Subject: Laser cutting cells for the technical colleges

We are the central purchasing body for the public technical colleges, and we are preparing a four-year tender. The colleges teach the trimming of pressings, tubes and bent sheet, which a flat-bed machine can't reach round. We need a six-axis laser cutting arm that hangs from a frame over a work table, 200 a year. The laser source, chiller, control cabinet and light-tight enclosure are separate lots.

The arm must cut anywhere on a 1250 x 750 mm area of the table, which carries 1,500 N of work and fixtures. It must carry 12 kg on an ISO 9409-1-50-4-M6 flange, so that other tools can follow. Repeatability should be ±0.1 mm. Pressed parts are uneven, so the cutting gap must follow the surface 25 mm either way.

The cell stands on a concrete floor in a bay 4 m wide and 3.2 m high, and weighs at most 1.5 t. A pallet truck needs 2.2 m of clear width under the frame. The supply is 380 V three-phase, with at most 4.8 kW for the arm's motors.

The beam is 1500 W and comes through a fibre with a water-cooled QBH plug. The fibre may not bend tighter than 200 mm radius. Cutting nitrogen is at up to 16 bar, and cooling water at 4 bar.

Learners will drive the head into the work; that must stop the cell, not wreck it. They also set the focus and change whatever spatter spoils, with simple hand tools and without opening the optics. The workshops are dusty, so we ask for IP54.

This is a mid-priced purchase. Price weighs heavily in the award, but so does repair with parts that can be bought anywhere.

We know you as machine builders who cast, weld and machine. At this volume we won't fund dies for metal parts, and you tell us that your mill can't take a piece as long as the cell is wide.

Regards,
Technical purchasing

The designer's answer:

**What the table asks of the arm**

I put the table top 688 mm above the floor and the shoulder axis (J2) at 2,062. With the beam upright, the wrist centre is 214 above the nozzle and 283 behind it. The wrist must therefore drop 1,159 below the shoulder.

An upper arm of 680 and a forearm with a 185 offset and 675 length stretch to 1,380. That leaves √(1,380² − 1,159²) = 749 sideways. With the 150 from J1 to J2 and the 283 of the head, the nozzle reaches 1,182 from J1. The far corner of the work area is 1,045 away.

The design load is 12 kg with its centre 60 mm beyond the flange and up to 100 mm off the flange's axis. I estimate the upper arm, elbow, forearm and wrist at 14, 24, 11 and 2 kg.

**Two columns, with the arm at mid-span**

A single column with a 1.5 m cantilever would take less floor. Swinging the outstretched arm at rated J1 torque pushes on the frame with about 400 N. In 250 mm square tube with a 10 mm wall, the single column would twist and bend by about 0.36 mm. Two columns share the push: 200 × 2,675³ / (3 × 210,000 × 8.8×10⁷) = 0.07 mm. Tube of 150 x 6 would give about 0.5 mm, five times the repeatability asked for. I take the 250 tube for columns and beam.

Column centres 3,000 apart leave 2,520 between the foot plates. The portal bolts together from two columns and a beam, each welded. The beam is too long to mill, so the plate that the arm stands on is milled loose and welded on while bolted to a flat jig. Its holes are tapped and reamed afterwards through a drill jig.

**Torque for the three large axes**

- **J1** turns about an upright axis, so it only accelerates. The load is about 80 kg m². At 490 N m that gives 6 rad/s², or 169°/s in half a second. A 1.5 kW motor drives a hollow cycloidal reducer through a 22:78 gear pair. An in-line motor would be simpler, but it would block the centre, where the harness passes.
- **J2** holds about 560 N m with the arm stretched out level: (14 × 0.34 + 24 × 0.78 + 11 × 1.13 + 2 × 1.38 + 12 × 1.53) × 9.81. The same motor gives 7.2 × 141 × 0.8 = 812 N m, and the reducer allows 784.
- **J3** needs about 190 N m in the same pose: (24 × 0.10 + 11 × 0.45 + 2 × 0.70 + 12 × 0.85) × 9.81. A 1 kW motor gives 4.8 × 105 × 0.8 = 403.

All three reducers carry their link on their own main bearings. Stops with urethane sleeves lie just past each range. Base and turret are ductile iron, since they hang close to the beam. The links beyond J2 are cast in A356; iron is 2.6 times as dense, and J2 would have to hold that weight.

**A slim wrist with its motors behind it**

Motors on the wrist itself would load J4 and J5 with their weight. The J5 and J6 motors lie lengthwise in the two cheeks of the forearm instead, and drive forward by bevel gears and belts.

- **J4** needs 118 N × √(0.15² + 0.10²) m = 21 N m with the wrist bent, and has 88.
- **J5** needs the same 21 N m, and has 0.48 × 100 × 0.7 = 33.6.
- **J6** needs 12 N m with the load 100 mm off its axis, and has 16.

The J6 belt also turns when J5 moves, so the controller has to turn the J6 motor along with it.

**Leads that bend and don't twist**

Straight through J1's 173 mm tube, the leads would twist 167° in 0.17 m, almost 1,000° a metre. They lie instead as a slack flat spiral between the base's deck and its mounting face, and a reel that turns with the turret takes them up the tube. In J4 the four wrist leads form a coil of 16.5 mm radius with about six turns, which winds and unwinds.

Fibre, water, gas and the head's cable stay outside. Inside the arm, the fibre's 200 mm radius would not fit. The bundle hangs free from a tray on the beam, and a spring balancer on a boom carries it.

**Gap, focus and gas in the head**

The arm could follow an uneven surface itself, but it would have to move some 60 kg. A ball-screw lift moves only the head, over 60 mm. Its 100 W motor gives 300 N, against a head of a few kilograms. A capacitive sensor reads the gap at the nozzle.

The focusing lens slides 16 mm in the head, set from outside by a thumb nut on a stud. The stud sits in a blind hole, so no thread works inside the optics. Cover glasses on both sides of the lenses sit in drawers. The lower one takes the nitrogen: over its 23 mm opening, 1.24 × 1.6 × 11.5² / 4.1² = 16 MPa, about a third of fused silica's strength.

Between flange and head sits a bought collision mount. It tilts up to 5° and opens a trip switch.

**Making 200 a year without dies**

- **Frame:** sawn tube and profile-cut plate, welded.
- **Links:** sand castings, with the seats of each joint bored in as few set-ups as possible.
- **Shafts and optical mounts:** turned or milled from bar or tube.
- **Covers and lids:** cast where they are deep, laser-cut where they are flat.
- **Lead guides:** sintered nylon. Only the harness pan and its reel are injection moulded, with 2 mm walls and 0.5° of draft.

Motors, reducers, bearings, belts, lift stage, lenses, fibre receiver, balancer and pendant are bought, so a college can replace them.

**Assembly and service**

The arm is built up beforehand, from turret and base outward, with the elbow made up on the bench. The columns are anchored, the beam bolted on, and the arm raised onto two dowels and four M16 screws. The cutting head follows once the arm hangs. The harness parts at two couplers under lids, so the elbow and all that it carries can come off without rewiring. The J4 belt comes off over the leads, which pass inside its loop.

**Check against the brief**

- **Work area:** met at the far corners, 1,182 against 1,045 mm. The near edge, with the arm folded and the hoses on it, is to be tested.
- **Payload of 12 kg:** met for the design load, 60 mm beyond the flange and up to 100 mm off J6's axis. The flange is to the standard asked for.
- **Repeatability ±0.1 mm:** to be tested. J1's gear pair alone has 0.2 mm of backlash, or 0.2 / 78 / 32.54 × 1,045 = 0.08 mm at the far corner.
- **Gap following:** travel met, 29 mm either way before a limit switch trips. Following at cutting speed is to be tested.
- **Table load:** met, even if it is gathered in the middle. On its rim alone, the 4 mm top would dip about 4 mm under a spread load and far more under a gathered one, so three cross rails are welded under it, 340 apart. With all 1,500 N on it, a cross rail bends by 1,500 × 770³ / (48 × 210,000 × 6.9×10⁴) = 1.0 mm, at 1,500 × 770 / 4 / 3,470 = 83 MPa, and the long rails by 2.5 mm. With all of it over one long rail, that bends by 5.0 mm, at 1,500 × 1,320 / 4 / 3,470 = 143 MPa. Between two rails the top gives 0.017 × 1,500 × 340² / 1.23×10⁶ = 2.4 mm, at about 170 MPa under a foot of 50 mm. In all it dips some 5 mm at most. With the 25 mm of uneven work that would pass the lift's 29, so the path must be taught on the loaded table. The top is solid, so fixtures must hold the work clear of it.
- **Bay:** met. The portal is 3.48 m wide, and 3.82 with the leads toward the cabinet. The highest hose is at 2.9 m.
- **Clear width:** met, 2.52 m between the foot plates, once the loose table and its earth lead are moved aside.
- **Mass:** met by estimate, 1,100 for the portal + 170 for the arm + 70 for the table + 10 for head and boom = 1,350 kg, against 1,500.
- **Supply:** met for 380 V, missed for the power if all seven motors pull at once. Their rated output alone is 2 × 1.5 + 1 + 0.4 + 2 × 0.15 + 0.1 = 4.8 kW; losses and short peaks lie above that. The controller must cap their joint draw at 4.8 kW, and the speed that this leaves has to be worked out.
- **Fibre radius:** missed at the plug, where the fibre as drawn bends down within 80 mm of height, and at both ends of the tray and in the low loop beside the wrist, where it turns at under 170 mm radius; elsewhere to be tested. It needs wider bends at the tray and in the loop, and an arch at least 200 mm high at the plug; the room for loop and arch beside the arm has to be worked out. The price of the outside bundle is that the controller holds J4 to ±90° and J6 to −135° to +90°, and shortens the reach as J1 turns far to one side.
- **Nitrogen and water:** the glass is met by calculation; the seals are to be tested at pressure.
- **Collision:** met by calculation up to 250 mm/s for a blow from the side, missed at full speed and where the head is driven outward over work close below it. At 5° the nozzle yields 21 mm sideways, but J1, slowing at 15.3 rad/s² with its peak torque of 1,225 N m, needs 2.95² / (2 × 15.3) × 1,045 = 297 mm to stop from 169°/s. Over the table and within 300 mm of its edges, the controller therefore holds the nozzle to 250 mm/s. From there it stops in 250² / (2 × 15.3 × 1,045) = 2 mm, which leaves 19 mm, or 76 ms, for switch and drives to answer. Whether they do is to be tested. Driven outward, the nozzle is pushed back by only 159 × tan 5° = 14 mm, and dips 188 × tan 5° = 16 mm as it goes, so work close below holds it fast. Driven straight down, it is lifted by up to the same 16 mm, or 64 ms at 250 mm/s, and swings 14 mm outward; whether J2 and J3 stop within that isn't shown and has to be worked out. The mount must sit above the nozzle instead, and give way upward too; the room for it there has to be worked out.
- **IP54:** missed at the turret's hub and, as drawn without gasket, at base, covers and lids; the rest to be tested. On four feet, the base's flange would leave 8 mm gaps that let dust in to the leads and plugs, so it lies on the mount plate all round, in a bead of liquid gasket. Covers and lids, drawn metal on metal, need one too. The 5 mm gap round the turret's hub would let dust in too; a rubber lip stretched round the hub rubs in the base's machined bore. As drawn it is squeezed by only 0.15 mm, while the hub is as cast and can be a millimetre out, so the lip must be some 2 mm longer to close the gap all round.
- **Focus and spoiled parts:** met for focus and nozzle, which are reached from outside. Missed in part for the glasses: they come out with a hex key, but while a drawer is out, its slot stands open to the lens and has to be covered. A fixed glass between the lower drawer and the lens must keep the optics shut, at the cost of some heat and length, and the focusing lens must be matched to the longer head.
- **No metal dies, mill length:** met. Metal parts are sand-cast, cut, turned or milled, and the longest on the mill is the upper arm, 112 + 680 + 90 = 882 mm.
- **Beam:** met for the plug, which has a bought QBH receiver. How warm the optics get at 1500 W is to be tested.
- **Repair:** met in part. Drives, bearings, belts and lenses can be bought; castings and turned parts come from us. Would the colleges want the drawings of these?
- **Price:** not costed. That must be done before we bid, along with the machine hours that 200 a year take.

Three weak spots remain. The outstretched arm reaches past the columns' inner faces, which stand 1,375 mm to either side of J1, so only the controller keeps it off them: it holds elbow, forearm and head within 1,200 mm to either side, and within 900 mm wherever they rise above the shoulder, since the joint plates reach in to 990. The beam is within reach too, so it also holds them below 2,400 mm. J4 to J6 have no hard stops. For both, the controller must get safety-rated position limits before release. The flexing life of the spiral and the coil has still to be proved.

The model that follows has none of these: the fibre's wider path, the fixed glass, the hub's longer lip, the gasket beads, the controller's limits of 250 mm/s, 2,400 mm and 4.8 kW, its safety-rated position limits, and the collision mount above the nozzle. Next:

1. Before we bid: work out the price and the machine hours.
2. Before release: reroute the fibre, lengthen the hub's lip, add the gasket beads, work out the collision mount's new place, the fixed glass and the lens that goes with it, set down the controller's limits for the cabinet's lot and the speed that 4.8 kW leaves, and run the tests named above.
3. Without holding up release: ask the buyer about spares.

design.py (build123d, millimetres) builds the pieces and their assembly, and ends with product, the parts list, where each made piece names the folder of its shop programs. Its other words: bodies: what moves as one, the first standing still; joins: how the copies of a body hold; joints: a tree, each at 0 in the pose drawn; stops: copies that meet at the end of a range; couples: gears, screws, belts and cables; cables: drawn only; order: each copy with the way it comes from, and how far; show: about six seconds of the product at work; stands: false if it is held, hung or bolted down; mounted: what a wall, door or bench holds; yearly: how many are made in a year; spec: the ratings, loads, sizes and flows of such a product; drives: what moves each axis; tools: tool points with their payload; tolerances: datums, sizes and fits that matter, by piece. Part 1 of 7:

FILE: design.py
"""Six-axis laser cutting arm, hung upside down from a portal frame.

The arm's links are drawn upright, each in its own frame: x forward, z away from the mounting face.
The parts of a joint are drawn in that joint's frame, whose z is the joint's axis.
"""
import functools
import math
from bisect import bisect
from dataclasses import dataclass, replace
from itertools import accumulate

from build123d import *


# ---------------------------------------------------------------- standard sizes
# thread: pitch, clearance hole, head diameter, key
METRIC = {3: (0.5, 3.4, 5.5, 2.5), 4: (0.7, 4.5, 7, 3), 5: (0.8, 5.5, 8.5, 4), 6: (1, 6.6, 10, 5), 8: (1.25, 9, 13, 6), 10: (1.5, 11, 16, 8),
          16: (2, 17.5, 24, 14)}
FLUSH_HEAD = 2.24  # a countersunk head, in diameters: ISO 10642
STOCK = 2.5  # machining stock on castings
LEAD_IN = 0.5  # chamfer at each seat's mouth
FIT = 0.04  # what comes off a spigot's diameter
PRESS, THIN_PRESS, LIGHT_PRESS = 0.02, 0.012, 0.008  # what a stop pin, a thin bearing's inner ring (k5) and a small bearing's are tight by
WIDE, SMALL_WIDE, PILOT = 0.02, 0.01, 0.01  # the middle of a large and a small seat's H7, and of a motor's or reducer's h6 pilot
FLOAT = 0.5  # room on each side of a bearing ring that slides
SLIP = 0.03  # what a dowel's second hole is wider by
RUN = 0.06  # play of a running fit inside a bought unit
CORD, GROOVE_W, GROOVE_DEEP = 2, 2.7, 1.5  # O-rings and their grooves
DRAFT = 1.5
UP = (Align.CENTER, Align.CENTER, Align.MIN)
FLIP = Rot(180, 0, 0)


# ---------------------------------------------------------------- sketches
def polar(r, angle):
    return r * math.cos(math.radians(angle)), r * math.sin(math.radians(angle))


def circle_of(pcd, count, start=0.0):
    return [polar(pcd / 2, start + 360 * k / count) for k in range(count)]


def corners(u, v, at=(0, 0)):
    return [(at[0] + a * u / 2, at[1] + b * v / 2) for a, b in ((1, 1), (-1, 1), (-1, -1), (1, -1))]


def axis_at(origin, z, x=None):
    return Location(Plane(origin, x_dir=x, z_dir=z))


def outline(points, at=Plane.XY):
    """A face through corners (u, v). A third number rounds the corner, or chamfers it if negative."""
    spots, ends, edges = [Vector(p[0], p[1]) for p in points], [], []
    for k, (p, here) in enumerate(zip(points, spots)):
        size = p[2] if len(p) > 2 else 0
        a, b = (spots[k - 1] - here).normalized(), (spots[(k + 1) % len(spots)] - here).normalized()
        half = math.radians(a.get_angle(b)) / 2
        back = size / math.tan(half) if size > 0 else -size
        ends.append((here + a * back, here + (a + b).normalized() * (size / math.sin(half) - size) if size > 0 else None, here + b * back))
    for (start, crown, end), (onward, _, _) in zip(ends, ends[1:] + ends[:1]):
        if crown is not None:
            edges.append(Edge.make_three_point_arc(start, crown, end))
        elif (end - start).length > 1e-6:
            edges.append(Edge.make_line(start, end))
        if (onward - end).length > 1e-6:
            edges.append(Edge.make_line(end, onward))
    return at * Face(Wire(edges))


def oblong(u0, u1, v0, v1, r=0, at=Plane.XY):
    return outline([(u0, v0, r), (u1, v0, r), (u1, v1, r), (u0, v1, r)], at)


def wrap(circles, inset=0.0, at=Plane.XY):
    """The face inside a band that runs counterclockwise round circles (u, v, r); a negative r presses in from outside."""
    rounds = [(Vector(u, v), r - inset) for u, v, r in circles]
    angles = [math.atan2((b - a).Y, (b - a).X) - math.acos((p - q) / (b - a).length) for (a, p), (b, q) in zip(rounds, rounds[1:] + rounds[:1])]
    spot = lambda k, t: rounds[k][0] + Vector(math.cos(t), math.sin(t)) * rounds[k][1]
    edges = []
    for k, leave in enumerate(angles):
        sweep = (leave - angles[k - 1]) % math.tau - (math.tau if rounds[k][1] < 0 else 0)
        edges += [Edge.make_three_point_arc(spot(k, leave - sweep), spot(k, leave - sweep / 2), spot(k, leave)),
                  Edge.make_line(spot(k, leave), spot((k + 1) % len(rounds), leave))]
    return at * Face(Wire(edges))


def spin(profile, at=Location(), mode=Mode.ADD, arc=360):
    """Revolves a half section (r, z) about the z of at."""
    revolve(at * outline(profile, Plane.XZ), Axis(Plane(at).origin, Plane(at).z_dir), arc, mode=mode)


def rod(d, z0, z1, at=Location(), mode=Mode.ADD):
    with Locations(at * Pos(0, 0, min(z0, z1))):
        Cylinder(d / 2, abs(z1 - z0), align=UP, mode=mode)


def block(x0, x1, y0, y1, z0, z1, r=0, at=Location(), mode=Mode.ADD):
    extrude(at * oblong(x0, x1, y0, y1, r, Plane.XY.offset(z0)), z1 - z0, dir=Plane(at).z_dir, mode=mode)


def ring(bore, d, z0, z1, edge=0):
    return [(bore / 2, z0, -edge), (d / 2, z0, -edge), (d / 2, z1, -edge), (bore / 2, z1, -edge)]


# ---------------------------------------------------------------- holes, screws and seats
@dataclass(eq=False)
class Holes:
    """Like holes. Each place lies in the face that the tool enters, with z pointing out. kind: drill, sink (flat floor), ream or tap."""
    places: tuple
    d: float
    depth: float
    kind: str = "drill"
    through: bool = True
    fine: float = 0
    beyond: float = 0  # how far the drill goes on, if the hole is a passage
    cone: float = 0  # diameter of its countersink

    @property
    def pitch(self):
        return self.fine or METRIC[self.d][0]

    @property
    def drill(self):
        size = self.d - {"tap": self.pitch if self.kind == "tap" else 0, "ream": 0.2}.get(self.kind, 0)
        step = 0.25 if size > 13 and self.kind == "ream" else 0.05
        return round(round(size / step) * step, 2)

    @property
    def drilled(self):
        """Depth of the drill's full diameter."""
        return self.depth + (self.beyond or (0 if self.through else 2 * self.pitch if self.kind == "tap" else 1 if self.kind == "ream" else 0))

    def moved(self, place):
        return replace(self, places=tuple(place * p for p in self.places))

    def cutters(self):
        r, core = self.d / 2, self.drill / 2
        mouth = [(self.cone / 2 + 0.2, 0.2), (r, r - self.cone / 2)] if self.cone else [(r, 0.2)]
        half = [(0, 0.2), *mouth, (r, -self.depth - 0.2 * self.through)]
        if self.through or self.kind == "sink":
            half += [(0, half[-1][1])]
        else:
            half += [(core, -self.depth), (core, -self.drilled)] * (core < r) + [(0, -self.drilled - 0.6 * core)]
        tool = Solid.revolve(outline(half, Plane.XZ), 360, Axis.Z)
        return [tool.moved(p) for p in self.places]


def holes(at, spots, d, depth, kind="drill", through=True, fine=0, beyond=0):
    return Holes(tuple(at * Pos(*s) for s in spots), d, depth, kind, through, fine, beyond)


def drill(groups):
    for group in groups:
        add(group.cutters(), mode=Mode.SUBTRACT)


def threads_of(groups):
    return [{"male": False, "d": g.d, "pitch": g.pitch, "from": p.position, "to": (p * Pos(0, 0, -g.depth)).position}
            for g in groups if g.kind == "tap" for p in g.places]


@dataclass(eq=False)
class Screws:
    """A pattern of screws. Their heads bear on the plane at; they pass grip and go on into their threads."""
    at: Location
    spots: list
    d: int
    length: float
    grip: float
    flush: bool = False  # countersunk, with their tops in that plane

    @property
    def places(self):
        return [self.at * Pos(*s) for s in self.spots]

    def moved(self, place):
        return replace(self, at=place * self.at)

    def clear(self, sunk=0.0, depth=None):
        """Clearance holes, with counterbores if the heads lie sunk under the face."""
        top = self.at * Pos(0, 0, sunk)
        passing = replace(holes(top, self.spots, METRIC[self.d][1], sunk + (depth or self.grip)), cone=FLUSH_HEAD * self.d * self.flush)
        return [passing] + [holes(top, self.spots, METRIC[self.d][2] + 1, sunk, "sink", False)] * (sunk > 0)

    def tapped(self, through=0.0):
        depth = through or self.length - self.grip + math.ceil(2 * METRIC[self.d][0])
        return [holes(self.at * Pos(0, 0, -self.grip), self.spots, self.d, depth, "tap", bool(through))]


def moved(groups, place):
    return [g.moved(place) for g in groups]


@dataclass(eq=False)
class Seat:
    """A machined face with stepped bores in it: (diameter, floor) from the face inward, against the z of at."""
    at: Location
    steps: list
    clear: float = 12  # how far the cut reaches above the face

    def moved(self, place):
        return replace(self, at=place * self.at)

    def first(self, count):
        return replace(self, steps=self.steps[:count])

    def room(self, stock=0.0):
        """What the cutter leaves free; with stock, what the core leaves free."""
        half, z = [(0, self.steps[0][1] + self.clear)], self.steps[0][1] + self.clear
        for k, (d, floor) in enumerate(self.steps):
            half += [(d / 2 - stock, z, -LEAD_IN * (k > 0 and not stock)), (d / 2 - stock, floor + stock)]
            z = floor + stock
        return Solid.revolve(outline(half + [(0, z)], Plane.XZ), 360, Axis.Z).moved(self.at)


def bore(seats, stock=0.0):
    for seat in seats:
        add(seat.room(stock), mode=Mode.SUBTRACT)


# ---------------------------------------------------------------- flowing bodies
def section(x, y0, y1, z0, z1, n, mid):
    """The outline across X at x: y0 to y1 wide at height mid, z0 to z1 high; n is 2 for an ellipse, 6 nearly square. It leans in from mid by the draft."""
    y, half, edges = (y0 + y1) / 2, (y1 - y0) / 2, []
    for high in (z1 - mid, z0 - mid):
        lean = math.tan(math.radians(DRAFT)) * abs(high)
        turns = [k * math.pi / 400 for k in range(401)]
        rise = [abs(math.sin(t)) ** (2 / n) if 0 < k < 400 else 0 for k, t in enumerate(turns)]
        fine = [Vector(x, y + (half - lean * r) * math.copysign(abs(math.cos(t)) ** (2 / n), math.cos(t)), mid + high * r) for t, r in zip(turns, rise)]
        run = [0, *accumulate((b - a).length for a, b in zip(fine, fine[1:]))]
        spots = [(bisect(run, s := run[-1] * k / 12) - 1, s) for k in range(1, 12)]
        points = [fine[0], *(fine[i] + (fine[i + 1] - fine[i]) * ((s - run[i]) / (run[i + 1] - run[i])) for i, s in spots), fine[-1]]
        ways = [Vector(0, -lean, way * high).normalized() * (run[-1] / 12) for way in (1, -1)]
        edges.append(Edge.make_spline(points, ways, parameters=list(range(13)), scale=False))
    return Wire(edges)


def even(rows, count=16):
    """Rows at even steps, on curves that pass through the given ones and never overshoot them."""
    steps = [b[0] - a[0] for a, b in zip(rows, rows[1:])]
    rates = [[(v - u) / h for u, v in zip(a, b)] for a, b, h in zip(rows, rows[1:], steps)]
    slopes = [rates[0], *([2 * p * q / (p + q) if p * q > 0 else 0 for p, q in zip(a, b)] for a, b in zip(rates, rates[1:])), rates[-1]]
    out = []
    for i in range(count):
        s, k = i * sum(steps) / (count - 1), 0
        while k < len(steps) - 1 and s > steps[k]:
            s, k = s - steps[k], k + 1
        t, h = s / steps[k], steps[k]
        out.append([(1 + 2 * t) * (1 - t) ** 2 * a + t * (1 - t) ** 2 * h * p + t * t * (3 - 2 * t) * b + t * t * (t - 1) * h * q
                    for a, b, p, q in zip(rows[k], rows[k + 1], slopes[k], slopes[k + 1])])
    return out


def body(rows, wall=0.0, span=None, at=Plane.XY):
    """A smooth solid along X through rows (x, y0, y1, z0, z1, n, mid). With wall: the room inside it, over span."""
    rows = even(rows, 16 if span is None else 31)
    if span:
        lean = lambda k, i: math.hypot(1, (rows[min(k + 1, 30)][i] - rows[max(k - 1, 0)][i]) / (rows[min(k + 1, 30)][0] - rows[max(k - 1, 0)][0]))
        rows = [[r[0], *(r[i] + wall * lean(k, i) * (1 if i % 2 else -1) for i in range(1, 5)), *r[5:]] for k, r in enumerate(rows)]
        rows = [r for r in rows if span[0] < r[0] < span[1]]
        rows[0][0], rows[-1][0] = span
        rows = even(rows, 12)
    return Solid.make_loft([at * section(*r) for r in rows])


ALONG_Z = Plane((0, 0, 0), x_dir=(0, 0, 1), z_dir=(1, 0, 0))  # rows along z; a row's y is the link's -y, its z the link's x


def gear_outline(module, teeth, backlash, z):
    """Involute teeth of 20 degrees, with a gap on +x."""
    pitch_r = module * teeth / 2
    base, root, tip = pitch_r * math.cos(math.radians(20)), pitch_r - 1.25 * module, pitch_r + module
    involute = lambda r: math.tan(a := math.acos(min(base / r, 1))) - a
    gap = lambda r: math.degrees(math.pi / teeth / 2 + backlash / pitch_r / 2 - involute(pitch_r) + involute(r))
    radii = [max(base, root) + (tip - max(base, root)) * k / 4 for k in range(5)]
    spot = lambda r, angle: Vector(*polar(r, angle), z)
    edges, step = [], 360 / teeth
    for k in range(teeth):
        a = k * step
        for side in (-1, 1):
            edges.append(Edge.make_spline([spot(r, a + side * gap(r)) for r in radii]))
            if base > root:
                edges.append(Edge.make_line(spot(root, a + side * gap(base)), spot(base, a + side * gap(base))))
        edges.append(Edge.make_three_point_arc(spot(root, a - gap(radii[0])), spot(root, a), spot(root, a + gap(radii[0]))))
        edges.append(Edge.make_three_point_arc(spot(tip, a + gap(tip)), spot(tip, a + step / 2), spot(tip, a + step - gap(tip))))
    return Face(Wire(edges))


# ---------------------------------------------------------------- the axes
MOUNT_Z = 2527  # the milled face of the mount plate
SHOULDER_OUT, SHOULDER_DOWN = 150, 465
UPPER_ARM, ELBOW_OFFSET, FOREARM, FLANGE_OUT = 680, 185, 675, 90
HEAD_TILT, BEAM_OUT = 30, 205
POSE = dict(J1=-7, J2=-17.5, J3=39.5, J4=16, J5=-51, J6=-5)
RANGE = dict(J1=(-167, 167), J2=(-85, 120), J3=(-150, 80), J4=(-190, 190), J5=(-135, 135), J6=(-360, 360))

BASE = axis_at((0, 0, MOUNT_Z), (0, 0, -1), (0, -1, 0))
TURRET = BASE * Rot(0, 0, POSE["J1"])
ARM = TURRET * Pos(SHOULDER_OUT, 0, SHOULDER_DOWN) * Rot(0, POSE["J2"], 0)
ELBOW = ARM * Pos(0, 0, UPPER_ARM) * Rot(0, POSE["J3"], 0)
FORE = ELBOW * Pos(0, 0, ELBOW_OFFSET) * Rot(POSE["J4"], 0, 0)
WRIST = FORE * Pos(FOREARM, 0, 0) * Rot(0, POSE["J5"], 0)
FLANGE = WRIST * Rot(POSE["J6"], 0, 0)
TOOL = FLANGE * Pos(FLANGE_OUT, 0, 0) * Rot(0, HEAD_TILT, 0)  # z runs with the beam
HEAD = TOOL * Pos(BEAM_OUT, 0, 0)

RIGHT = axis_at((0, 0, 0), (0, -1, 0), (1, 0, 0))  # z toward the upper arm's side
LEFT = axis_at((0, 0, 0), (0, 1, 0), (1, 0, 0))
AHEAD = axis_at((0, 0, 0), (1, 0, 0), (0, 1, 0))
ASTERN = AHEAD * FLIP
J2_SIDE, J3_SIDE, J4_FACE = 150, 120, 222  # where the links part
J2_IN_TURRET = Pos(SHOULDER_OUT, -J2_SIDE, SHOULDER_DOWN) * RIGHT
J2_IN_ARM = Pos(0, -J2_SIDE, 0) * RIGHT
J3_IN_ARM = Pos(0, -J3_SIDE, UPPER_ARM) * RIGHT
J3_IN_ELBOW = Pos(0, -J3_SIDE, 0) * RIGHT
J4_IN_ELBOW = Pos(J4_FACE, 0, ELBOW_OFFSET) * AHEAD
J4_IN_FORE = Pos(J4_FACE, 0, 0) * AHEAD
J5_IN_FORE = Pos(FOREARM, 0, 0) * LEFT
J6_SIDE_IN_FORE = Pos(FOREARM, 0, 0) * RIGHT


def level(z):
    return Pos(0, 0, z)


def under(z):
    """The plane at z, seen from below."""
    return Pos(0, 0, z) * FLIP


def from_below(steps):
    return Seat(FLIP, [(d, -z) for d, z in steps])


def radial(angle, r, z):
    """A place at radius r, with its z pointing away from the axis."""
    return Rot(0, 0, angle) * Pos(r, 0, z) * AHEAD


def zero_hole(angle, r, z):
    """Each joint has one on either side of its seam. At the axis's zero the two lie in line, and take the pins of the mastering gauge."""
    return holes(radial(angle, r, z), [(0, 0)], 4, 6, "ream", False, beyond=0.01)


# ---------------------------------------------------------------- portal
SPAN, TUBE, TUBE_R = 3000, 250, 20
TUBE_WALL = 10
PLATE, WEB = 20, 15
EDGE_BREAK, TIP_R = 0.5, 2  # the free cut edges of portal, table top and boom are ground off at 45 degrees, and the webs' tips are rounded
TOP, BOTH = (-1,), (0, -1)  # the end faces whose outlines are broken so
COLUMN = 2490
JOINT_Z = PLATE + COLUMN + PLATE  # where the beam's plates lie on the columns'
BEAM_Z = JOINT_Z + PLATE
BEAM_CAP = 10
BEAM = SPAN + TUBE - 2 * BEAM_CAP
FOOT = (480, 700)
ANCHORS, ANCHOR_HIGH = corners(410, 630), 42
WEB_OUT = TUBE / 2 - TUBE_R - WEB / 2  # gussets and knees stand at the edges of the tube's flats
FOOT_GUSSET = [(0, 0), (220, 0), (220, 30, TIP_R), (18, 460, TIP_R), (0, 460)]
KNEE = [(70, 0), (360, 0), (360, -90, TIP_R), (85, -450, TIP_R), (0, -450), (0, -70)]
JOINT_PLATE, JOINT_IN = (670, 400), 175  # its middle lies this far in from the column's
JOINT_BOLTS = Screws(under(-PLATE), [(x, y) for x in (-255, -85, 85, 255) for y in (-168, 168)], 16, 65, 2 * PLATE)
BEAM_RIB = [(0, 0), (72, 0), (72, 15, TIP_R), (12, 170, TIP_R), (0, 170)]
BEAM_RIBS = (1005, 1318, 1606)
MOUNT_RIB = [(0, 0), (72, 0), (72, 15, TIP_R), (12, 220, TIP_R), (0, 220)]
MOUNT_RIB_OUT = 200
MOUNT_PLATE, MOUNT_BLANK = (460, 420), 25
MOUNT_T = BEAM_Z - MOUNT_Z
TRAY, TRAY_DEEP, TRAY_HIGH, TRAY_T, TRAY_BEND = 1170, 70, 75, 2, 2.5
TRAY_X, TRAY_Z = 900, 2735

PORTAL_EARTH = Screws(Pos(190, -250, PLATE + 1) * Rot(0, 0, 180), [(0, 0)], 6, 12, 1)
FOOT_HOLES = [holes(level(PLATE), ANCHORS, 18, PLATE)] + PORTAL_EARTH.tapped()
JOINT_HOLES = [holes(level(PLATE), JOINT_BOLTS.spots, 17.5, PLATE)]
BASE_FLANGE = 22
BASE_SCREWS = Screws(level(BASE_FLANGE), corners(296, 296), 16, 45, BASE_FLANGE)
BASE_DOWELS, DOWEL = [(-160, 105), (160, -105)], 12
MOUNT_HOLES = BASE_SCREWS.tapped(MOUNT_T) + [holes(level(0), BASE_DOWELS, DOWEL, MOUNT_T, "ream")]


def break_edges(part, sides):
    for side in sides:
        chamfer(part.faces().sort_by(Axis.Z)[side].outer_wire().edges(), EDGE_BREAK)


def box_tube(side, wall, r, length, broken=()):
    with BuildPart() as tube:
        with BuildSketch():
            RectangleRounded(side, side, r)
            RectangleRounded(side - 2 * wall, side - 2 * wall, r - wall, mode=Mode.SUBTRACT)
        extrude(amount=length)
        break_edges(tube, broken)
    return tube.part


def plate(shape, thickness, drilled=(), broken=()):
    with BuildPart() as cut:
        extrude(shape, thickness, dir=(0, 0, 1))
        break_edges(cut, broken)
        drill(drilled)
    return cut.part


def gusset(points):
    """It is welded along x and y, and its other edges are broken."""
    with BuildPart() as web:
        extrude(outline(points), WEB, dir=(0, 0, 1))
        chamfer([e for e in web.edges().filter_by(Plane.XY) if abs(e.center().X * e.center().Y) > 1], EDGE_BREAK)
    return web.part


def panel(size, r):
    return oblong(-size[0] / 2, size[0] / 2, -size[1] / 2, size[1] / 2, r)


def make_column():
    return box_tube(TUBE, TUBE_WALL, TUBE_R, COLUMN)


def make_beam():
    return box_tube(TUBE, TUBE_WALL, TUBE_R, BEAM, BOTH)


def make_beam_cap():
    vent = holes(level(BEAM_CAP), [(0, 0)], 12, BEAM_CAP)  # for welding
    return plate(panel((TUBE - 6, TUBE - 6), TUBE_R - 3), BEAM_CAP, [vent], TOP)


def make_foot_plate():
    return plate(panel(FOOT, 5), PLATE, FOOT_HOLES, TOP)


def make_foot_gusset():
    return gusset(FOOT_GUSSET)


def make_joint_plate():
    return plate(panel(JOINT_PLATE, 5), PLATE, JOINT_HOLES, BOTH)


def make_knee_plate():
    return gusset(KNEE)


def make_beam_rib():
    return plate(outline(BEAM_RIB), WEB)


def make_mount_rib():
    return plate(outline(MOUNT_RIB), WEB)


def make_mount_plate():
    """In the base's frame: the arm stands on z = 0."""
    # that face is milled on the loose plate, which is welded on while bolted to a thick flat jig; its holes are finished afterwards
    with BuildPart() as mount:
        extrude(panel(MOUNT_PLATE[::-1], 5), MOUNT_T, dir=(0, 0, -1))
        break_edges(mount, BOTH)
        drill(MOUNT_HOLES)
    return mount.part


def make_cable_tray():
    half, inner, outer = TRAY_DEEP / 2, TRAY_BEND, TRAY_BEND + TRAY_T
    channel = [(-half, TRAY_HIGH), (-half, 0, outer), (half, 0, outer), (half, TRAY_HIGH), (half - TRAY_T, TRAY_HIGH), (half - TRAY_T, TRAY_T, inner),
               (TRAY_T - half, TRAY_T, inner), (TRAY_T - half, TRAY_HIGH)]
    with BuildPart() as tray:
        extrude(outline(channel, Plane.YZ), TRAY / 2, both=True)
        ends = tray.faces().sort_by(Axis.X)
        cut = [ends[0], ends[-1], *tray.faces().group_by(Axis.Z)[-1]]
        chamfer({edge for face in cut for edge in face.edges()}, EDGE_BREAK)
    return tray.part


def make_anchor():
    """The part of a bonded anchor that stands above the floor."""
    with BuildPart() as stud:
        spin([(0, 0), (8, 0), (8, ANCHOR_HIGH, -1), (0, ANCHOR_HIGH)])
    return stud.part


# ---------------------------------------------------------------- pendant
PENDANT = Pos(-SPAN / 2 - 15, -TUBE / 2, 1405) * RIGHT * Rot(0, 0, 9)  # z out of the column
PENDANT_SIZE, PENDANT_T, PENDANT_GAP = (250, 160), 50, 4
PEGS, PEG_D, PEG_OUT = [(-60, 45), (70, 45)], 16, 44
SCREEN = (-92, 58, -48, 50)
PENDANT_FRONT, STOP_BUTTON, KEY_SWITCH = PENDANT_GAP + PENDANT_T, (98, 82), (64, 84)
PENDANT_RIDGE = [(-85, 70), (-30, 96, 80), (20, 92, 40), (40, 70)]
ENABLING_SWITCH = Pos(-PENDANT_SIZE[0] / 2, 0, 20) * ASTERN  # under the fingers of the hand that holds it


def make_pendant_peg():
    with BuildPart() as peg:
        rod(PEG_D, 0, PEG_OUT)
    return peg.part


def make_pendant():
    front = PENDANT_FRONT
    with BuildPart() as case:
        extrude(Plane.XY.offset(PENDANT_GAP) * panel(PENDANT_SIZE, 24), PENDANT_T, dir=(0, 0, 1))
        extrude(wrap([(36, 66, 12), (*STOP_BUTTON, 28)], 0, Plane.XY.offset(PENDANT_GAP)), PENDANT_T, dir=(0, 0, 1))
        fillet(case.faces().sort_by(Axis.Z)[-1].edges(), 6)
        extrude(outline(PENDANT_RIDGE, Plane.XY.offset(PENDANT_GAP)), 34, dir=(0, 0, 1))
        block(-14, 2, 88, 116, 18, 26, 6)  # hanging lug
        rod(7, 18, 26, Pos(-6, 107), Mode.SUBTRACT)
        with BuildSketch(Plane.XY.offset(front)):  # the bezel's seam
            RectangleRounded(234, 144, 16)
            RectangleRounded(231, 141, 14.5, mode=Mode.SUBTRACT)
        extrude(amount=-1, mode=Mode.SUBTRACT)
        block(*SCREEN, front - 2, front, mode=Mode.SUBTRACT)
        with Locations(*[(x, y, front) for x in (76, 96) for y in range(-55, 46, 20)], *[(-106, y, front) for y in range(-45, 46, 22)],
                       *[(x, -62, front) for x in range(-80, 50, 24)]):
            Box(14, 12, 2)  # keys
        rod(18, 0, 34, axis_at((-55, -75, 28), (0, -1, 0)))  # cable boot
        drill([holes(under(PENDANT_GAP), [(x, 0.1 - y) for x, y in PEGS], PEG_D + 0.2, PEG_OUT - 2, "sink", False)])
    return case.part


def make_pendant_screen():
    with BuildPart() as screen:
        block(*SCREEN, PENDANT_FRONT - 2, PENDANT_FRONT - 0.5)
    return screen.part


def make_key_switch():
    with BuildPart() as switch:
        spin([(0, 0), (8, 0), (8, 5, -1), (0, 5)])
        block(-1.5, 1.5, -6, 6, 5, 12, 1)
    return switch.part


def make_enabling_switch():
    with BuildPart() as switch:
        block(-35, 35, -8, 8, 0, 5, 6)
    return switch.part


def make_stop_button():
    with BuildPart() as button:
        spin([(0, 0), (11, 0), (11, 10), (16, 10), (16, 20, 6), (0, 20)])
    return button.part


# ---------------------------------------------------------------- table
TABLE_AT, TABLE_SIZE, TABLE_HIGH = Pos(0, -463, 0), (1400, 850), 688
TABLE_TUBE, TABLE_WALL, TABLE_R, TABLE_TOP, LOW_RAIL = 40, 2, 4, 4, 250
TABLE_LEG = TABLE_HIGH - TABLE_TOP
LONG_RAIL, SHORT_RAIL = (side - 2 * TABLE_TUBE for side in TABLE_SIZE)
LUG_T = 1
TOOTHED_WASHER = (6.4, 11, 0.7)  # one under the earth lug and one under its nut, each on bare steel
EARTH_SCREW = Screws(level(TABLE_TOP + TOOTHED_WASHER[2] + 1), [(-640, -360)], 6, 16, TABLE_TOP + 2 * TOOTHED_WASHER[2] + 1)
TABLE_HOLES = [holes(level(TABLE_TOP), EARTH_SCREW.spots, 6.6, TABLE_TOP)]


def make_table_leg():
    return box_tube(TABLE_TUBE, TABLE_WALL, TABLE_R, TABLE_LEG)


def make_long_rail():
    return box_tube(TABLE_TUBE, TABLE_WALL, TABLE_R, LONG_RAIL)


def make_short_rail():
    return box_tube(TABLE_TUBE, TABLE_WALL, TABLE_R, SHORT_RAIL)


def make_table_top():
    return plate(panel(TABLE_SIZE, TABLE_R), TABLE_TOP, TABLE_HOLES, BOTH)


def make_cable_lug(d=6):
    with BuildPart() as lug:
        extrude(wrap([(0, 0, d), (2 - 3 * d, 0, d / 2)]), LUG_T, dir=(0, 0, 1))
        rod(d - 1, d + 4, 4 * d, axis_at((0, 0, (d - 1) / 2), (-1, 0, 0)))
        rod(d + 0.4, 0, LUG_T, mode=Mode.SUBTRACT)
    return lug.part


# ---------------------------------------------------------------- standard parts
@functools.cache
def make_flush_screw(d, length):
    """ISO 10642."""
    head = FLUSH_HEAD * d / 2
    with BuildPart() as screw:
        spin([(0, -length), (d / 2, -length, -0.1 * d), (d / 2, d / 2 - head), (head, 0), (0, 0)])
        with BuildSketch():
            RegularPolygon(d / 3, 6, major_radius=False)
        extrude(amount=-0.44 * d, mode=Mode.SUBTRACT)
    return screw.part


@functools.cache
def make_cap_screw(d, length):
    """ISO 4762."""
    head, key = METRIC[d][2] / 2, METRIC[d][3]
    with BuildPart() as screw:
        spin([(0, -length), (d / 2, -length, -0.1 * d), (d / 2, 0), (head, 0), (head, d, -0.1 * d), (0, d)])
        with BuildSketch(Plane.XY.offset(d)):
            RegularPolygon(key / 2, 6, major_radius=False)
        extrude(amount=-0.55 * d, mode=Mode.SUBTRACT)
    return screw.part


@functools.cache
def make_set_screw(d, length):
    """ISO 4026, and the taper plugs."""
    with BuildPart() as screw:
        spin([(0, -length), (d / 2, -length, -0.12 * d), (d / 2, 0), (0, 0)])
        with BuildSketch():
            RegularPolygon(d / 4, 6, major_radius=False)
        extrude(amount=-0.39 * length, mode=Mode.SUBTRACT)
    return screw.part


@functools.cache
def make_nut(d):
    """ISO 4032."""
    flats, high = {4: (7, 3.2), 6: (10, 5.2), 16: (24, 14.8)}[d]
    with BuildPart() as nut:
        with BuildSketch():
            RegularPolygon(flats / 2, 6, major_radius=False)
        extrude(amount=high)
        spin([(d / 2, 0), (0.6 * flats, 0, -0.1 * flats), (0.6 * flats, high, -0.1 * flats), (d / 2, high)], mode=Mode.INTERSECT)
    return nut.part


@functools.cache
def make_ring(bore_d, d, width, edge=0):
    """Washers, spacers, sleeves and lip seals."""
    with BuildPart() as part:
        spin(ring(bore_d, d, 0, width, edge))
    return part.part


@functools.cache
def make_dowel(d, length):
    """ISO 2338 and ISO 8734, m6."""
    with BuildPart() as pin:
        spin([(0, 0), (d / 2 + 0.007, 0, -0.1 * d), (d / 2 + 0.007, length, -0.1 * d), (0, length)])
    return pin.part


@functools.cache
def make_o_ring(bore_d, cord):
    with BuildPart() as seal:
        Torus((bore_d + cord) / 2, cord / 2)
    return seal.part


@functools.cache
def make_bearing_ring(bore_d, d, width, outer):
    # a thin bearing's row of balls is drawn as a band on its inner ring
    inner_d, play = bore_d + 0.32 * (d - bore_d), RUN * outer
    with BuildPart() as race:
        spin(ring(inner_d + RUN, d, 0, width, 0.3) if outer else ring(bore_d, inner_d, 0, width, 0.2))
        if d < 1.5 * bore_d:
            balls = ring(inner_d - 1, inner_d + 0.3 * (d - bore_d) + play, 0.3 * width - play / 2, 0.7 * width + play / 2)
            spin(balls, mode=Mode.SUBTRACT if outer else Mode.ADD)
    return race.part


def grooved(r, z, way=1):
    """Corners of an O-ring's groove at z, in a spigot of radius r."""
    near, far = z - GROOVE_W / 2 * way, z + GROOVE_W / 2 * way
    return [(r, near), (r - GROOVE_DEEP, near), (r - GROOVE_DEEP, far), (r, far)]


def spigot_seal(d):
    """Bore and cord of the O-ring on a spigot."""
    return d - 2 * GROOVE_DEEP, CORD


# ---------------------------------------------------------------- servo motors
@dataclass(eq=False)
class Servo:
    """Catalogue sizes. The flange's face is z = 0, and the shaft points to +z."""
    side: float
    pilot: float
    pcd: float
    screw: int
    flange: float
    stator: float  # where stator, brake and encoder end, behind the face
    brake: float
    end: float
    shaft: float
    out: float
    rotor: float

    def screws(self, length):
        return Screws(under(-self.flange), circle_of(self.pcd, 4, 45), self.screw, length, self.flange)


BIG_SERVO = Servo(130, 110, 145, 8, 14, 100, 138, 160, 22, 48, 76)
ELBOW_SERVO = Servo(130, 110, 145, 8, 14, 72, 100, 120, 22, 48, 76)
ROLL_SERVO = Servo(60, 50, 70, 4, 8, 78, 112, 140, 14, 30, 32)
LIFT_SERVO = Servo(40, 30, 46, 4, 5, 48, 80, 100, 8, 22, 20)
WRIST_SERVO = Servo(40, 30, 46, 4, 5, 72, 104, 126, 8, 20, 21)
KEY_W, KEY_TOP = 6, 13.5  # the key in a shaft of 22, DIN 6885
PILOT_HIGH = 6
# A big motor's O-ring lies round the root of its pilot. The flange presses it into a counterbore, so it slides over no edge
MOTOR_SEAL, MOTOR_SEAL_SEAT = (BIG_SERVO.pilot, CORD), BIG_SERVO.pilot + 2 * GROOVE_W
END_SCREW = 6
FLAT = 0.5  # depth of the flat on a small shaft


def servo_shell(s, z0, z1, ribs=False):
    """A length of the motor's square body, fluted at the corners for its screws."""
    with BuildSketch() as shell:
        RectangleRounded(s.side - 2, s.side - 2, s.side / 5)
        with PolarLocations(s.pcd / 2 + s.side / 12, 4, 45):
            SlotCenterToCenter(s.side / 6, METRIC[s.screw][2] + s.side / 25, mode=Mode.SUBTRACT)
        if ribs:
            with PolarLocations(s.side / 2, 4):
                with Locations((0, -s.side / 7), (0, 0), (0, s.side / 7)):
                    Rectangle(s.side / 16, s.side / 22, mode=Mode.SUBTRACT)
    extrude(Plane.XY.offset(z0) * shell.sketch, z1 - z0, dir=(0, 0, 1))


def plug_at(s, z):
    return axis_at((s.side / 2, 0, -z), (1, 0, 0))


def stator_room(s):
    """Half section of the rotor's room."""
    r, drum = s.shaft / 2 + RUN / 2, s.rotor / 2 + 0.5
    return [(0, 8), (r, 8), (r, -s.flange), (drum, -s.flange), (drum, 4 - s.stator), (r, 4 - s.stator), (r, -s.stator), (0, -s.stator)]


@functools.cache
def make_stator(s):
    big = s.side > 100
    with BuildPart() as stator:
        block(-s.side / 2, s.side / 2, -s.side / 2, s.side / 2, -s.flange, 0, s.side / (7 if big else 10))
        servo_shell(s, -s.stator, -s.flange, big)
        r, high = (s.pilot - PILOT) / 2, PILOT_HIGH - 0.5 if big else 2.5
        spin([(0, 0), (r, 0), (r, high, -0.5), (0, high)])
        rod(s.side / 5 + 4, -6, s.side / 9, plug_at(s, s.stator - s.side / 6))  # power and brake plug
        spin(stator_room(s), mode=Mode.SUBTRACT)
        drill(s.screws(0).clear())
    return stator.part


def rotor_half(s):
    r, drum = s.shaft / 2, s.rotor / 2
    return [(0, 6 - s.end), (r, 6 - s.end), (r, 4.1 - s.stator), (drum, 4.1 - s.stator), (drum, -s.flange - 0.1), (r, -s.flange - 0.1),
            (r, s.out, -0.5), (0, s.out)]


def rotor_holes(s):
    return [holes(level(s.out), [(0, 0)], END_SCREW, 18, "tap", False)] * (s.shaft > 20)


@functools.cache
def make_rotor(s):
    with BuildPart() as rotor:
        spin(rotor_half(s))
        if s.shaft > 20:
            block(s.shaft / 2 - 3, KEY_TOP, -KEY_W / 2, KEY_W / 2, 14, s.out - 3)
        else:
            block(s.shaft / 2 - FLAT, s.shaft, -s.shaft, s.shaft, 6, s.out, mode=Mode.SUBTRACT)
        drill(rotor_holes(s))
    return rotor.part


@functools.cache
def make_brake(s):
    with BuildPart() as brake:
        servo_shell(s, -s.brake, -s.stator)
        rod(s.shaft + 1, -s.brake, -s.stator, mode=Mode.SUBTRACT)
    return brake.part


@functools.cache
def make_encoder(s):
    with BuildPart() as encoder:
        r, step = 0.41 * s.side, s.side / 100
        spin([(0, -s.end), (r / 2, -s.end), (r / 2 + step, step - s.end), (r, step - s.end, s.side / 14), (r, -s.brake), (s.shaft / 2 + 0.5, -s.brake),
              (s.shaft / 2 + 0.5, 5 - s.end), (0, 5 - s.end)])
        for x, y in circle_of(1.4 * r, 4, 45):  # the heads of the cap's sunk screws
            spin(ring(4 * step, 6 * step, -s.end, 3 * step - s.end), Pos(x, y), Mode.SUBTRACT)
        rod(s.side / 15 + 7, r - s.side / 2 - 3, s.side / 20, plug_at(s, (s.brake + s.end) / 2 - 2))
    return encoder.part


# ---------------------------------------------------------------- toothed belts, 5 mm pitch
BELT_T = 1.7  # a plain band
PULLEY_W, PULLEY_RIM = 14, 1.5


def pulley_r(teeth):
    return teeth * 5 / math.tau - 0.57


def pulley_screw(teeth, bore_d):
    """Where the set screw's top lies, and its length."""
    length = 8 if teeth < 40 else 6
    return axis_at((bore_d / 2 - FLAT + length, 0, PULLEY_W / 2), (1, 0, 0)), length


def pulley_holes(teeth, bore_d):
    return [holes(axis_at((pulley_r(teeth), 0, PULLEY_W / 2), (1, 0, 0)), [(0, 0)], 4, pulley_r(teeth) - bore_d / 2 + 0.5, "tap")]


@functools.cache
def make_pulley(teeth, bore_d):
    r = pulley_r(teeth)
    with BuildPart() as pulley:
        with BuildSketch():
            Circle(r)
            with PolarLocations(r - 0.6, teeth):
                Circle(1.55, mode=Mode.SUBTRACT)
        extrude(amount=PULLEY_W)
        rod(2 * r + 4, 0, PULLEY_RIM)
        rod(2 * r + 4, PULLEY_W - PULLEY_RIM, PULLEY_W)
        rod(bore_d + 3, -3, 0)
        rod(bore_d + FIT, -3, PULLEY_W, mode=Mode.SUBTRACT)
        drill(pulley_holes(teeth, bore_d))
    return pulley.part


@functools.cache
def make_belt(teeth_a, teeth_b, apart):
    """Round a pulley at the origin and one on +x; its teeth are not drawn."""
    wheels, at = [(0, 0, pulley_r(teeth_a)), (apart, 0, pulley_r(teeth_b))], Plane.XY.offset(PULLEY_W / 2 - 4.5)
    with BuildPart() as belt:
        extrude(wrap(wheels, -BELT_T, at), 9, dir=(0, 0, 1))
        extrude(wrap(wheels, 0, at), 9, dir=(0, 0, 1), mode=Mode.SUBTRACT)
    return belt.part


# ---------------------------------------------------------------- reducers
@dataclass(eq=False)
class Reducer:
    """Heights are in the joint's frame: the case runs from tail over its seat to the flange's top, and the output ends at face."""
    flange: float
    spigot: float
    output: float
    hollow: float
    tail: float
    seat: float
    top: float
    face: float
    case_screws: Screws
    output_screws: Screws
    sunk: float = 0
    sealed: float = 0  # bore of the O-ring in the output's face
    web: float = 0  # what closes the output's hollow at its face

    @property
    def way(self):
        return 1 if self.face > self.tail else -1

    @property
    def seal_z(self):
        return self.seat - 6 * self.way

    @property
    def face_seal_z(self):
        return self.face - GROOVE_DEEP / 2 * self.way

    def collar(self, play):
        """The output's outline where the main bearing holds it."""
        r, a, b = (self.output - PILOT + play) / 2, self.seat - (6 + play / 2) * self.way, self.seat + (6 + play / 2) * self.way
        return [(r, a), (r + 2, a), (r + 2, b), (r, b)]


@functools.cache
def make_reducer_case(u):
    r, inside = (u.spigot - PILOT) / 2, (u.output - PILOT + RUN) / 2
    with BuildPart() as case:
        spin([(inside, u.tail), (r, u.tail, -0.8), *grooved(r, u.seal_z, u.way), (r, u.seat), (u.flange / 2, u.seat, -0.5),
              (u.flange / 2, u.top, -0.5), (inside, u.top), *u.collar(RUN)[::-1]])
        drill(u.case_screws.clear(u.sunk))
    return case.part


@functools.cache
def make_reducer_output(u):
    r = (u.output - PILOT) / 2
    with BuildPart() as output:
        spin([(u.hollow / 2, u.tail + u.way), (r, u.tail + u.way), *u.collar(0), (r, u.face, -0.8), (u.hollow / 2, u.face)])
        if u.web:
            rod(u.hollow, u.face - u.web * u.way, u.face)
        if u.sealed:
            spin(ring(u.sealed + 2 * (CORD - GROOVE_W), u.sealed + 2 * CORD, u.face - GROOVE_DEEP * u.way, u.face), mode=Mode.SUBTRACT)
        drill(u.output_screws.tapped())
    return output.part


# ---------------------------------------------------------------- J1: base and turret
BASE_SIDE, BASE_R, BASE_TOP = 350, 170, 150
BASE_WALL = 9
BOX_REAR, BOX_HALF, BOX_COLLAR = -290, 105, (-184, 10)  # the collar round the box's root: where it ends, and how far it stands out
BAND_Z, BAND_STEP = 124, 1.5  # the band round the drum's rim steps in, so that the pattern draws
DECK, RIM_UNDER, RIM_BORE = 44, 126, 250  # underside of the reducer's deck and of the base's rim
J1_UNIT = Reducer(222, 182, 140, 72.1, 150, 125, 105, 62, Screws(under(105), circle_of(204, 8, 22.5), 8, 35, 20),
                  Screws(under(DECK), circle_of(112, 9, 20), 10, 35, 62 - DECK), sealed=84)
J1_MODULE, J1_WHEEL_TEETH, J1_PINION_TEETH, J1_BACKLASH = 2, 78, 22, 0.1
J1_APART, J1_MOTOR_ANGLE, TURRET_DECK = J1_MODULE * (J1_WHEEL_TEETH + J1_PINION_TEETH) / 2, 208, 215
J1_RATIO = 32.54  # of the reducer alone
J1_GEARS = Rot(0, 0, J1_MOTOR_ANGLE)
J1_MOTOR = J1_GEARS * Pos(J1_APART, 0, 0) * under(TURRET_DECK)
J1_MOTOR_TURN = Rot(0, 0, 90)  # where its plugs point
WHEEL_Z, WHEEL_W, WHEEL_BORE = 166, 14, 68
WHEEL_SCREWS = Screws(level(WHEEL_Z + WHEEL_W - 5), circle_of(84, 6), 5, 16, WHEEL_W - 5)
WHEEL_HOLES = WHEEL_SCREWS.clear()
WHEEL_WEB = WHEEL_Z + WHEEL_SCREWS.grip
WHEEL = ring(WHEEL_BORE, J1_MODULE * (J1_WHEEL_TEETH + 2), WHEEL_Z, WHEEL_Z + WHEEL_W, LEAD_IN)[:3] + [(55, WHEEL_Z + WHEEL_W, -LEAD_IN),
        (55, WHEEL_WEB), (WHEEL_BORE / 2, WHEEL_WEB)]
PINION_TEETH_Z, PINION_TIP = (33, 51), J1_MODULE * (J1_PINION_TEETH + 2) / 2  # in the motor's frame
PINION = [(11.01, 16, -LEAD_IN), (18.5, 16, -LEAD_IN), (18.5, PINION_TEETH_Z[0]), (PINION_TIP, PINION_TEETH_Z[0], -LEAD_IN),
          (PINION_TIP, PINION_TEETH_Z[1], -LEAD_IN), (11.01, PINION_TEETH_Z[1], -LEAD_IN)]
KEYWAY_TOP, PINION_SCREW_Z = 13.8, 24
PINION_HOLES = [holes(axis_at((18.5, 0, PINION_SCREW_Z), (1, 0, 0)), [(0, 0)], 5, 18.5 - KEYWAY_TOP, "tap")]
J1_BEARING, J1_BEARING_Z = (65, 85, 10), 187
J1_SEAL, J1_SEAL_Z = (55, 68, 8), 199
J1_TUBE_SCREWS = Screws(under(DECK - 6), circle_of(72, 3, 60), 5, 16, 6)
# the tube that leads the harness through J1
J1_TUBE_R, TUBE_SEAL_Z = (J1_SEAL[0] - FIT) / 2, DECK + 9
J1_TUBE = [(22.5, DECK - 6, -1.5), (43, DECK - 6, -LEAD_IN), (43, DECK, -LEAD_IN), (J1_TUBE_R, DECK), *grooved(J1_TUBE_R, TUBE_SEAL_Z),
           (J1_TUBE_R, TURRET_DECK - 4, -1), (22.5, TURRET_DECK - 4, -1.5)]
# J1 does not twist the harness. It lies as a slack spiral in a pan between deck and mounting face, tied to the pan's rim and to the drum of a
# reel that turns with the turret, and goes on through the reel's stem. Its leads are laced on edge into a power and a signal band
PAN_R, PAN_WALL, PAN_TOP, PAN_FLOOR, PAN_MOUTH, PAN_ANGLE = 145, 2, 3, 29, 22, 220
PAN_AT, PAN_BACK, PAN_FOOT, DECK_FACED, MOULD_DRAFT = Rot(0, 0, PAN_ANGLE), PAN_FLOOR + PAN_WALL, 2.5, 140, 0.5

PAN_SCREWS = Screws(under(DECK - STOCK - PAN_FOOT), circle_of(164, 3, 70), 4, 10, PAN_FOOT)
BANDS_WIDE, BAND_OFF = 18, (13, 4)  # both bands together, and how far the middle of each lies off the drum
LOOP_TURNS, LOOP_TAPER = 3, (2, 2.45)  # the drum is reached in the third turn; the power band closes in on it later, and so is the slacker
TIE_SLOT, TIE_ANGLE = 6, 8
REEL_STEM, REEL_R, REEL_FLARE, REEL_ANGLE, REEL_KEY = 44, 94, 10, J1_MOTOR_ANGLE - 90, (18, 8)  # a key reaches in to this radius, and is so wide
# The bands bend out of the stem and round a hook onto the drum, which lies off the axis to keep both bends wide
DRUM_R, HOOK_R, HOOK_ANGLE = 47, 24, -45
HOOK_OUT = HOOK_R + BANDS_WIDE / 2
REEL_AT, HOOK_AT = Rot(0, 0, REEL_ANGLE), Pos(HOOK_OUT, -HOOK_OUT) * Rot(0, 0, HOOK_ANGLE)
DRUM_AT = HOOK_AT * Pos(HOOK_R - DRUM_R, 0)
# J1's hard stop: a hardened pin in the turret's skirt runs in a track in the base's rim, and its urethane sleeve meets the lug that is left in the
# track, 1.3 degrees past each end of the range
STOP_R, STOP_PIN, STOP_PIN_DEEP, BUFFER, J1_BUFFER_LONG = 143, 20, 28, 34, 12
TRACK_R, TRACK_FLOOR, TRACK_CORNER, STOP_LUG = 161.5, 138, 10, 24
PLUG_FACE, PLUG_PLATE, PLUG_PLATE_T = Pos(BOX_REAR, 0, 86) * ASTERN, (200, 120), 4
PLUG_PLATE_SCREWS = Screws(level(PLUG_PLATE_T), corners(182, 102) + [(0, 51), (0, -51)], 5, 12, PLUG_PLATE_T)
PLUGS, PLUG_WINDOW, PLUG_FLANGE, PLUG_HOOD, PLUG_HOLES = [(-30, 0), (30, 0)], (35, 82), (43, 113), (43, 93), corners(32, 103)  # heavy-duty plugs, size 16B
PLUG_BACK, PLUG_MOUTH = BOX_REAR - PLUG_PLATE_T + 16, BOX_REAR - PLUG_PLATE_T - 88
PLUG_SCREWS = Screws(level(PLUG_PLATE_T + 4), [(x + u, y + v) for x, y in PLUGS for u, v in PLUG_HOLES], 4, 10, 4)
BASE_EARTH = Screws(level(PLUG_PLATE_T + 1), [(70, 28)], 6, 12, PLUG_PLATE_T + 1)
BATTERY_BOARD, BATTERY_PLUG, BOARD_T, BOARD_GAP = (84, 48), (-22, -12), 1.6, 5
HATCH_AT, HATCH, HATCH_T, HATCH_WINDOW = Pos(-238, 0, BASE_TOP), (84, 170), 4, (62, 124)
HATCH_SCREWS = Screws(level(HATCH_T), [(0, -73), (0, 73)], 8, 16, HATCH_T)
BATTERY_SCREWS = Screws(under(-BOARD_GAP - BOARD_T), corners(40, 76), 3, 10, BOARD_GAP + BOARD_T)
BATTERY_SPOTS, CELL_ROW = [(y, x) for x, y in BATTERY_SCREWS.spots], 8  # in the board's frame
HATCH_HOLES = HATCH_SCREWS.clear() + BATTERY_SCREWS.tapped(HATCH_T)
PLUG_PLATE_HOLES = PLUG_PLATE_SCREWS.clear() + PLUG_SCREWS.tapped(PLUG_PLATE_T) + [holes(level(PLUG_PLATE_T), BASE_EARTH.spots, 6.6, PLUG_PLATE_T)]

BASE_SEATS = [Seat(Location(), [(170, J1_UNIT.face + 3), (J1_UNIT.output + WIDE, J1_UNIT.face), (J1_SEAL[0], DECK - 6)]),
              from_below([(DECK_FACED, DECK), (J1_SEAL[0], DECK + 3)]), Seat(Location(), [(RIM_BORE, RIM_UNDER - 8)], 40)]
DOWEL_DEEP = 14
# the second dowel only stops the base from turning, in a slot that points at the first
DOWEL_SLOT = wrap([(u, 0, (DOWEL + 2 * SLIP) / 2) for u in (-2, 2)], 0, Plane((*BASE_DOWELS[1], 0), x_dir=(*BASE_DOWELS[1], 0)))
BASE_TOOLING = holes(under(DECK - STOCK), circle_of(216, 4, 45), 8, 12 + STOCK)  # they hold the casting on the mill, and drain the deck
# As the arm hangs, the deck is the top of J1's grease room. Fresh grease goes in at the turret, rises through the reducer, and drives air and
# old grease out by this passage, which runs in a rib between two of the carrier's screws to a plug in the drum
VENT_ANGLE, VENT_R, VENT_Z, VENT_PLUG, VENT_PLUG_LONG, VENT_RIB = -120, 34, DECK + 9, 14, 10, 26
VENT = holes(radial(VENT_ANGLE, BASE_R, VENT_Z), [(0, 0)], VENT_PLUG, 16, "tap", False, 1.5, BASE_R - VENT_R - 17)
VENT_RISER = holes(level(J1_UNIT.face), [polar(VENT_R, VENT_ANGLE)], 8, J1_UNIT.face - VENT_Z, through=False)
BASE_HOLES = ([BASE_TOOLING, VENT, VENT_RISER] + BASE_SCREWS.clear()
              + [holes(under(0), [(x, -y) for x, y in BASE_DOWELS[:1]], DOWEL + SLIP, DOWEL_DEEP, "ream", False)]
              + J1_UNIT.output_screws.clear() + J1_TUBE_SCREWS.tapped() + moved(PAN_SCREWS.tapped(), PAN_AT)
              + moved(PLUG_PLATE_SCREWS.tapped(), PLUG_FACE) + [holes(PLUG_FACE, PLUG_SCREWS.spots, 6, 4, through=False)]  # room for the screws' tips
              + moved(HATCH_SCREWS.tapped(14), HATCH_AT) + [zero_hole(0, BASE_R - 4, RIM_UNDER + 5)])


def stop_track(stock=0.0):
    with BuildSketch(Plane.XY.offset(TRACK_FLOOR + stock)) as track:
        Circle(TRACK_R - stock)
        with Locations((-TRACK_R, 0)):
            Rectangle(120, STOP_LUG + 2 * stock, mode=Mode.SUBTRACT)
        fillet(track.vertices().group_by(Axis.X)[0], TRACK_CORNER)
    return track.sketch.face()


@functools.cache
def base_skin():
    """Parted at the flange's top."""
    band, rim = (BASE_R - math.tan(math.radians(DRAFT)) * (z - BASE_FLANGE) for z in (BAND_Z, BASE_TOP))
    with BuildPart() as skin:
        flange = Plane.XY.offset(BASE_FLANGE) * panel((BASE_SIDE, BASE_SIDE), 22)
        extrude(flange, -BASE_FLANGE - STOCK, taper=DRAFT)
        spin([(0, BASE_FLANGE), (BASE_R + 3, BASE_FLANGE), (BASE_R, BASE_FLANGE + 5, 6), (band, BAND_Z),
              (band - BAND_STEP, BAND_Z + BAND_STEP), (rim - BAND_STEP, BASE_TOP + STOCK, 3), (0, BASE_TOP + STOCK)])
        with BuildPart() as collar:
            half = BOX_HALF + BOX_COLLAR[1]
            extrude(oblong(BOX_COLLAR[0], -100, -half, half, 14, Plane.XY.offset(BASE_FLANGE)), BASE_TOP - 12 - BASE_FLANGE, taper=DRAFT)
            fillet(collar.faces().sort_by(Axis.Z)[-1].edges(), 6)
        with BuildPart() as box:
            extrude(oblong(BOX_REAR - 20, -100, -BOX_HALF, BOX_HALF, 0, Plane.XY.offset(BASE_FLANGE)), BASE_TOP + STOCK - BASE_FLANGE, taper=DRAFT)
            fillet(box.edges().filter_by(Axis.X).group_by(Axis.Z)[-1], 8)
    return skin.part


@functools.cache
def base_room():
    well = BASE_R - BASE_WALL - 3
    with BuildPart() as room:
        spin([(0, -40), (150, -40), (150, DECK - STOCK, 10), (0, DECK - STOCK)])
        spin([(0, J1_UNIT.face + 3 + STOCK), (86, J1_UNIT.face + 3 + STOCK), (96, DECK + 12, 8), (well, DECK + 12, 8), (well, RIM_UNDER, 6),
              (RIM_BORE / 2 - STOCK, RIM_UNDER), (RIM_BORE / 2 - STOCK, BASE_TOP + 30), (0, BASE_TOP + 30)])
        block(80, BASE_R, -VENT_RIB / 2, VENT_RIB / 2, DECK, J1_UNIT.face + 3, 0, Rot(0, 0, VENT_ANGLE), Mode.SUBTRACT)
        extrude(stop_track(STOCK), 30, dir=(0, 0, 1))
        extrude(oblong(-BOX_HALF + 12, BOX_HALF - 12, BASE_FLANGE + 9, BASE_TOP - 14, 8, Plane.YZ.offset(BOX_REAR + 16)), -BOX_REAR - 16 - 166,
                dir=(1, 0, 0))
        block(-80, 80, -42, 42, -30, 20, 8, PLUG_FACE)
        block(-170, -100, -50, 50, 32, 110, 12)  # the harness's way under the deck
        block(*[s * v / 2 for v in HATCH_WINDOW for s in (-1, 1)], -20, 30, 8, HATCH_AT)
        block(BOX_REAR - 40, BOX_REAR, -BOX_HALF - 15, BOX_HALF + 15, BASE_FLANGE - 15, BASE_TOP + 15)
        for seat in BASE_SEATS[:1]:
            add(seat.room(STOCK))
    return room.part
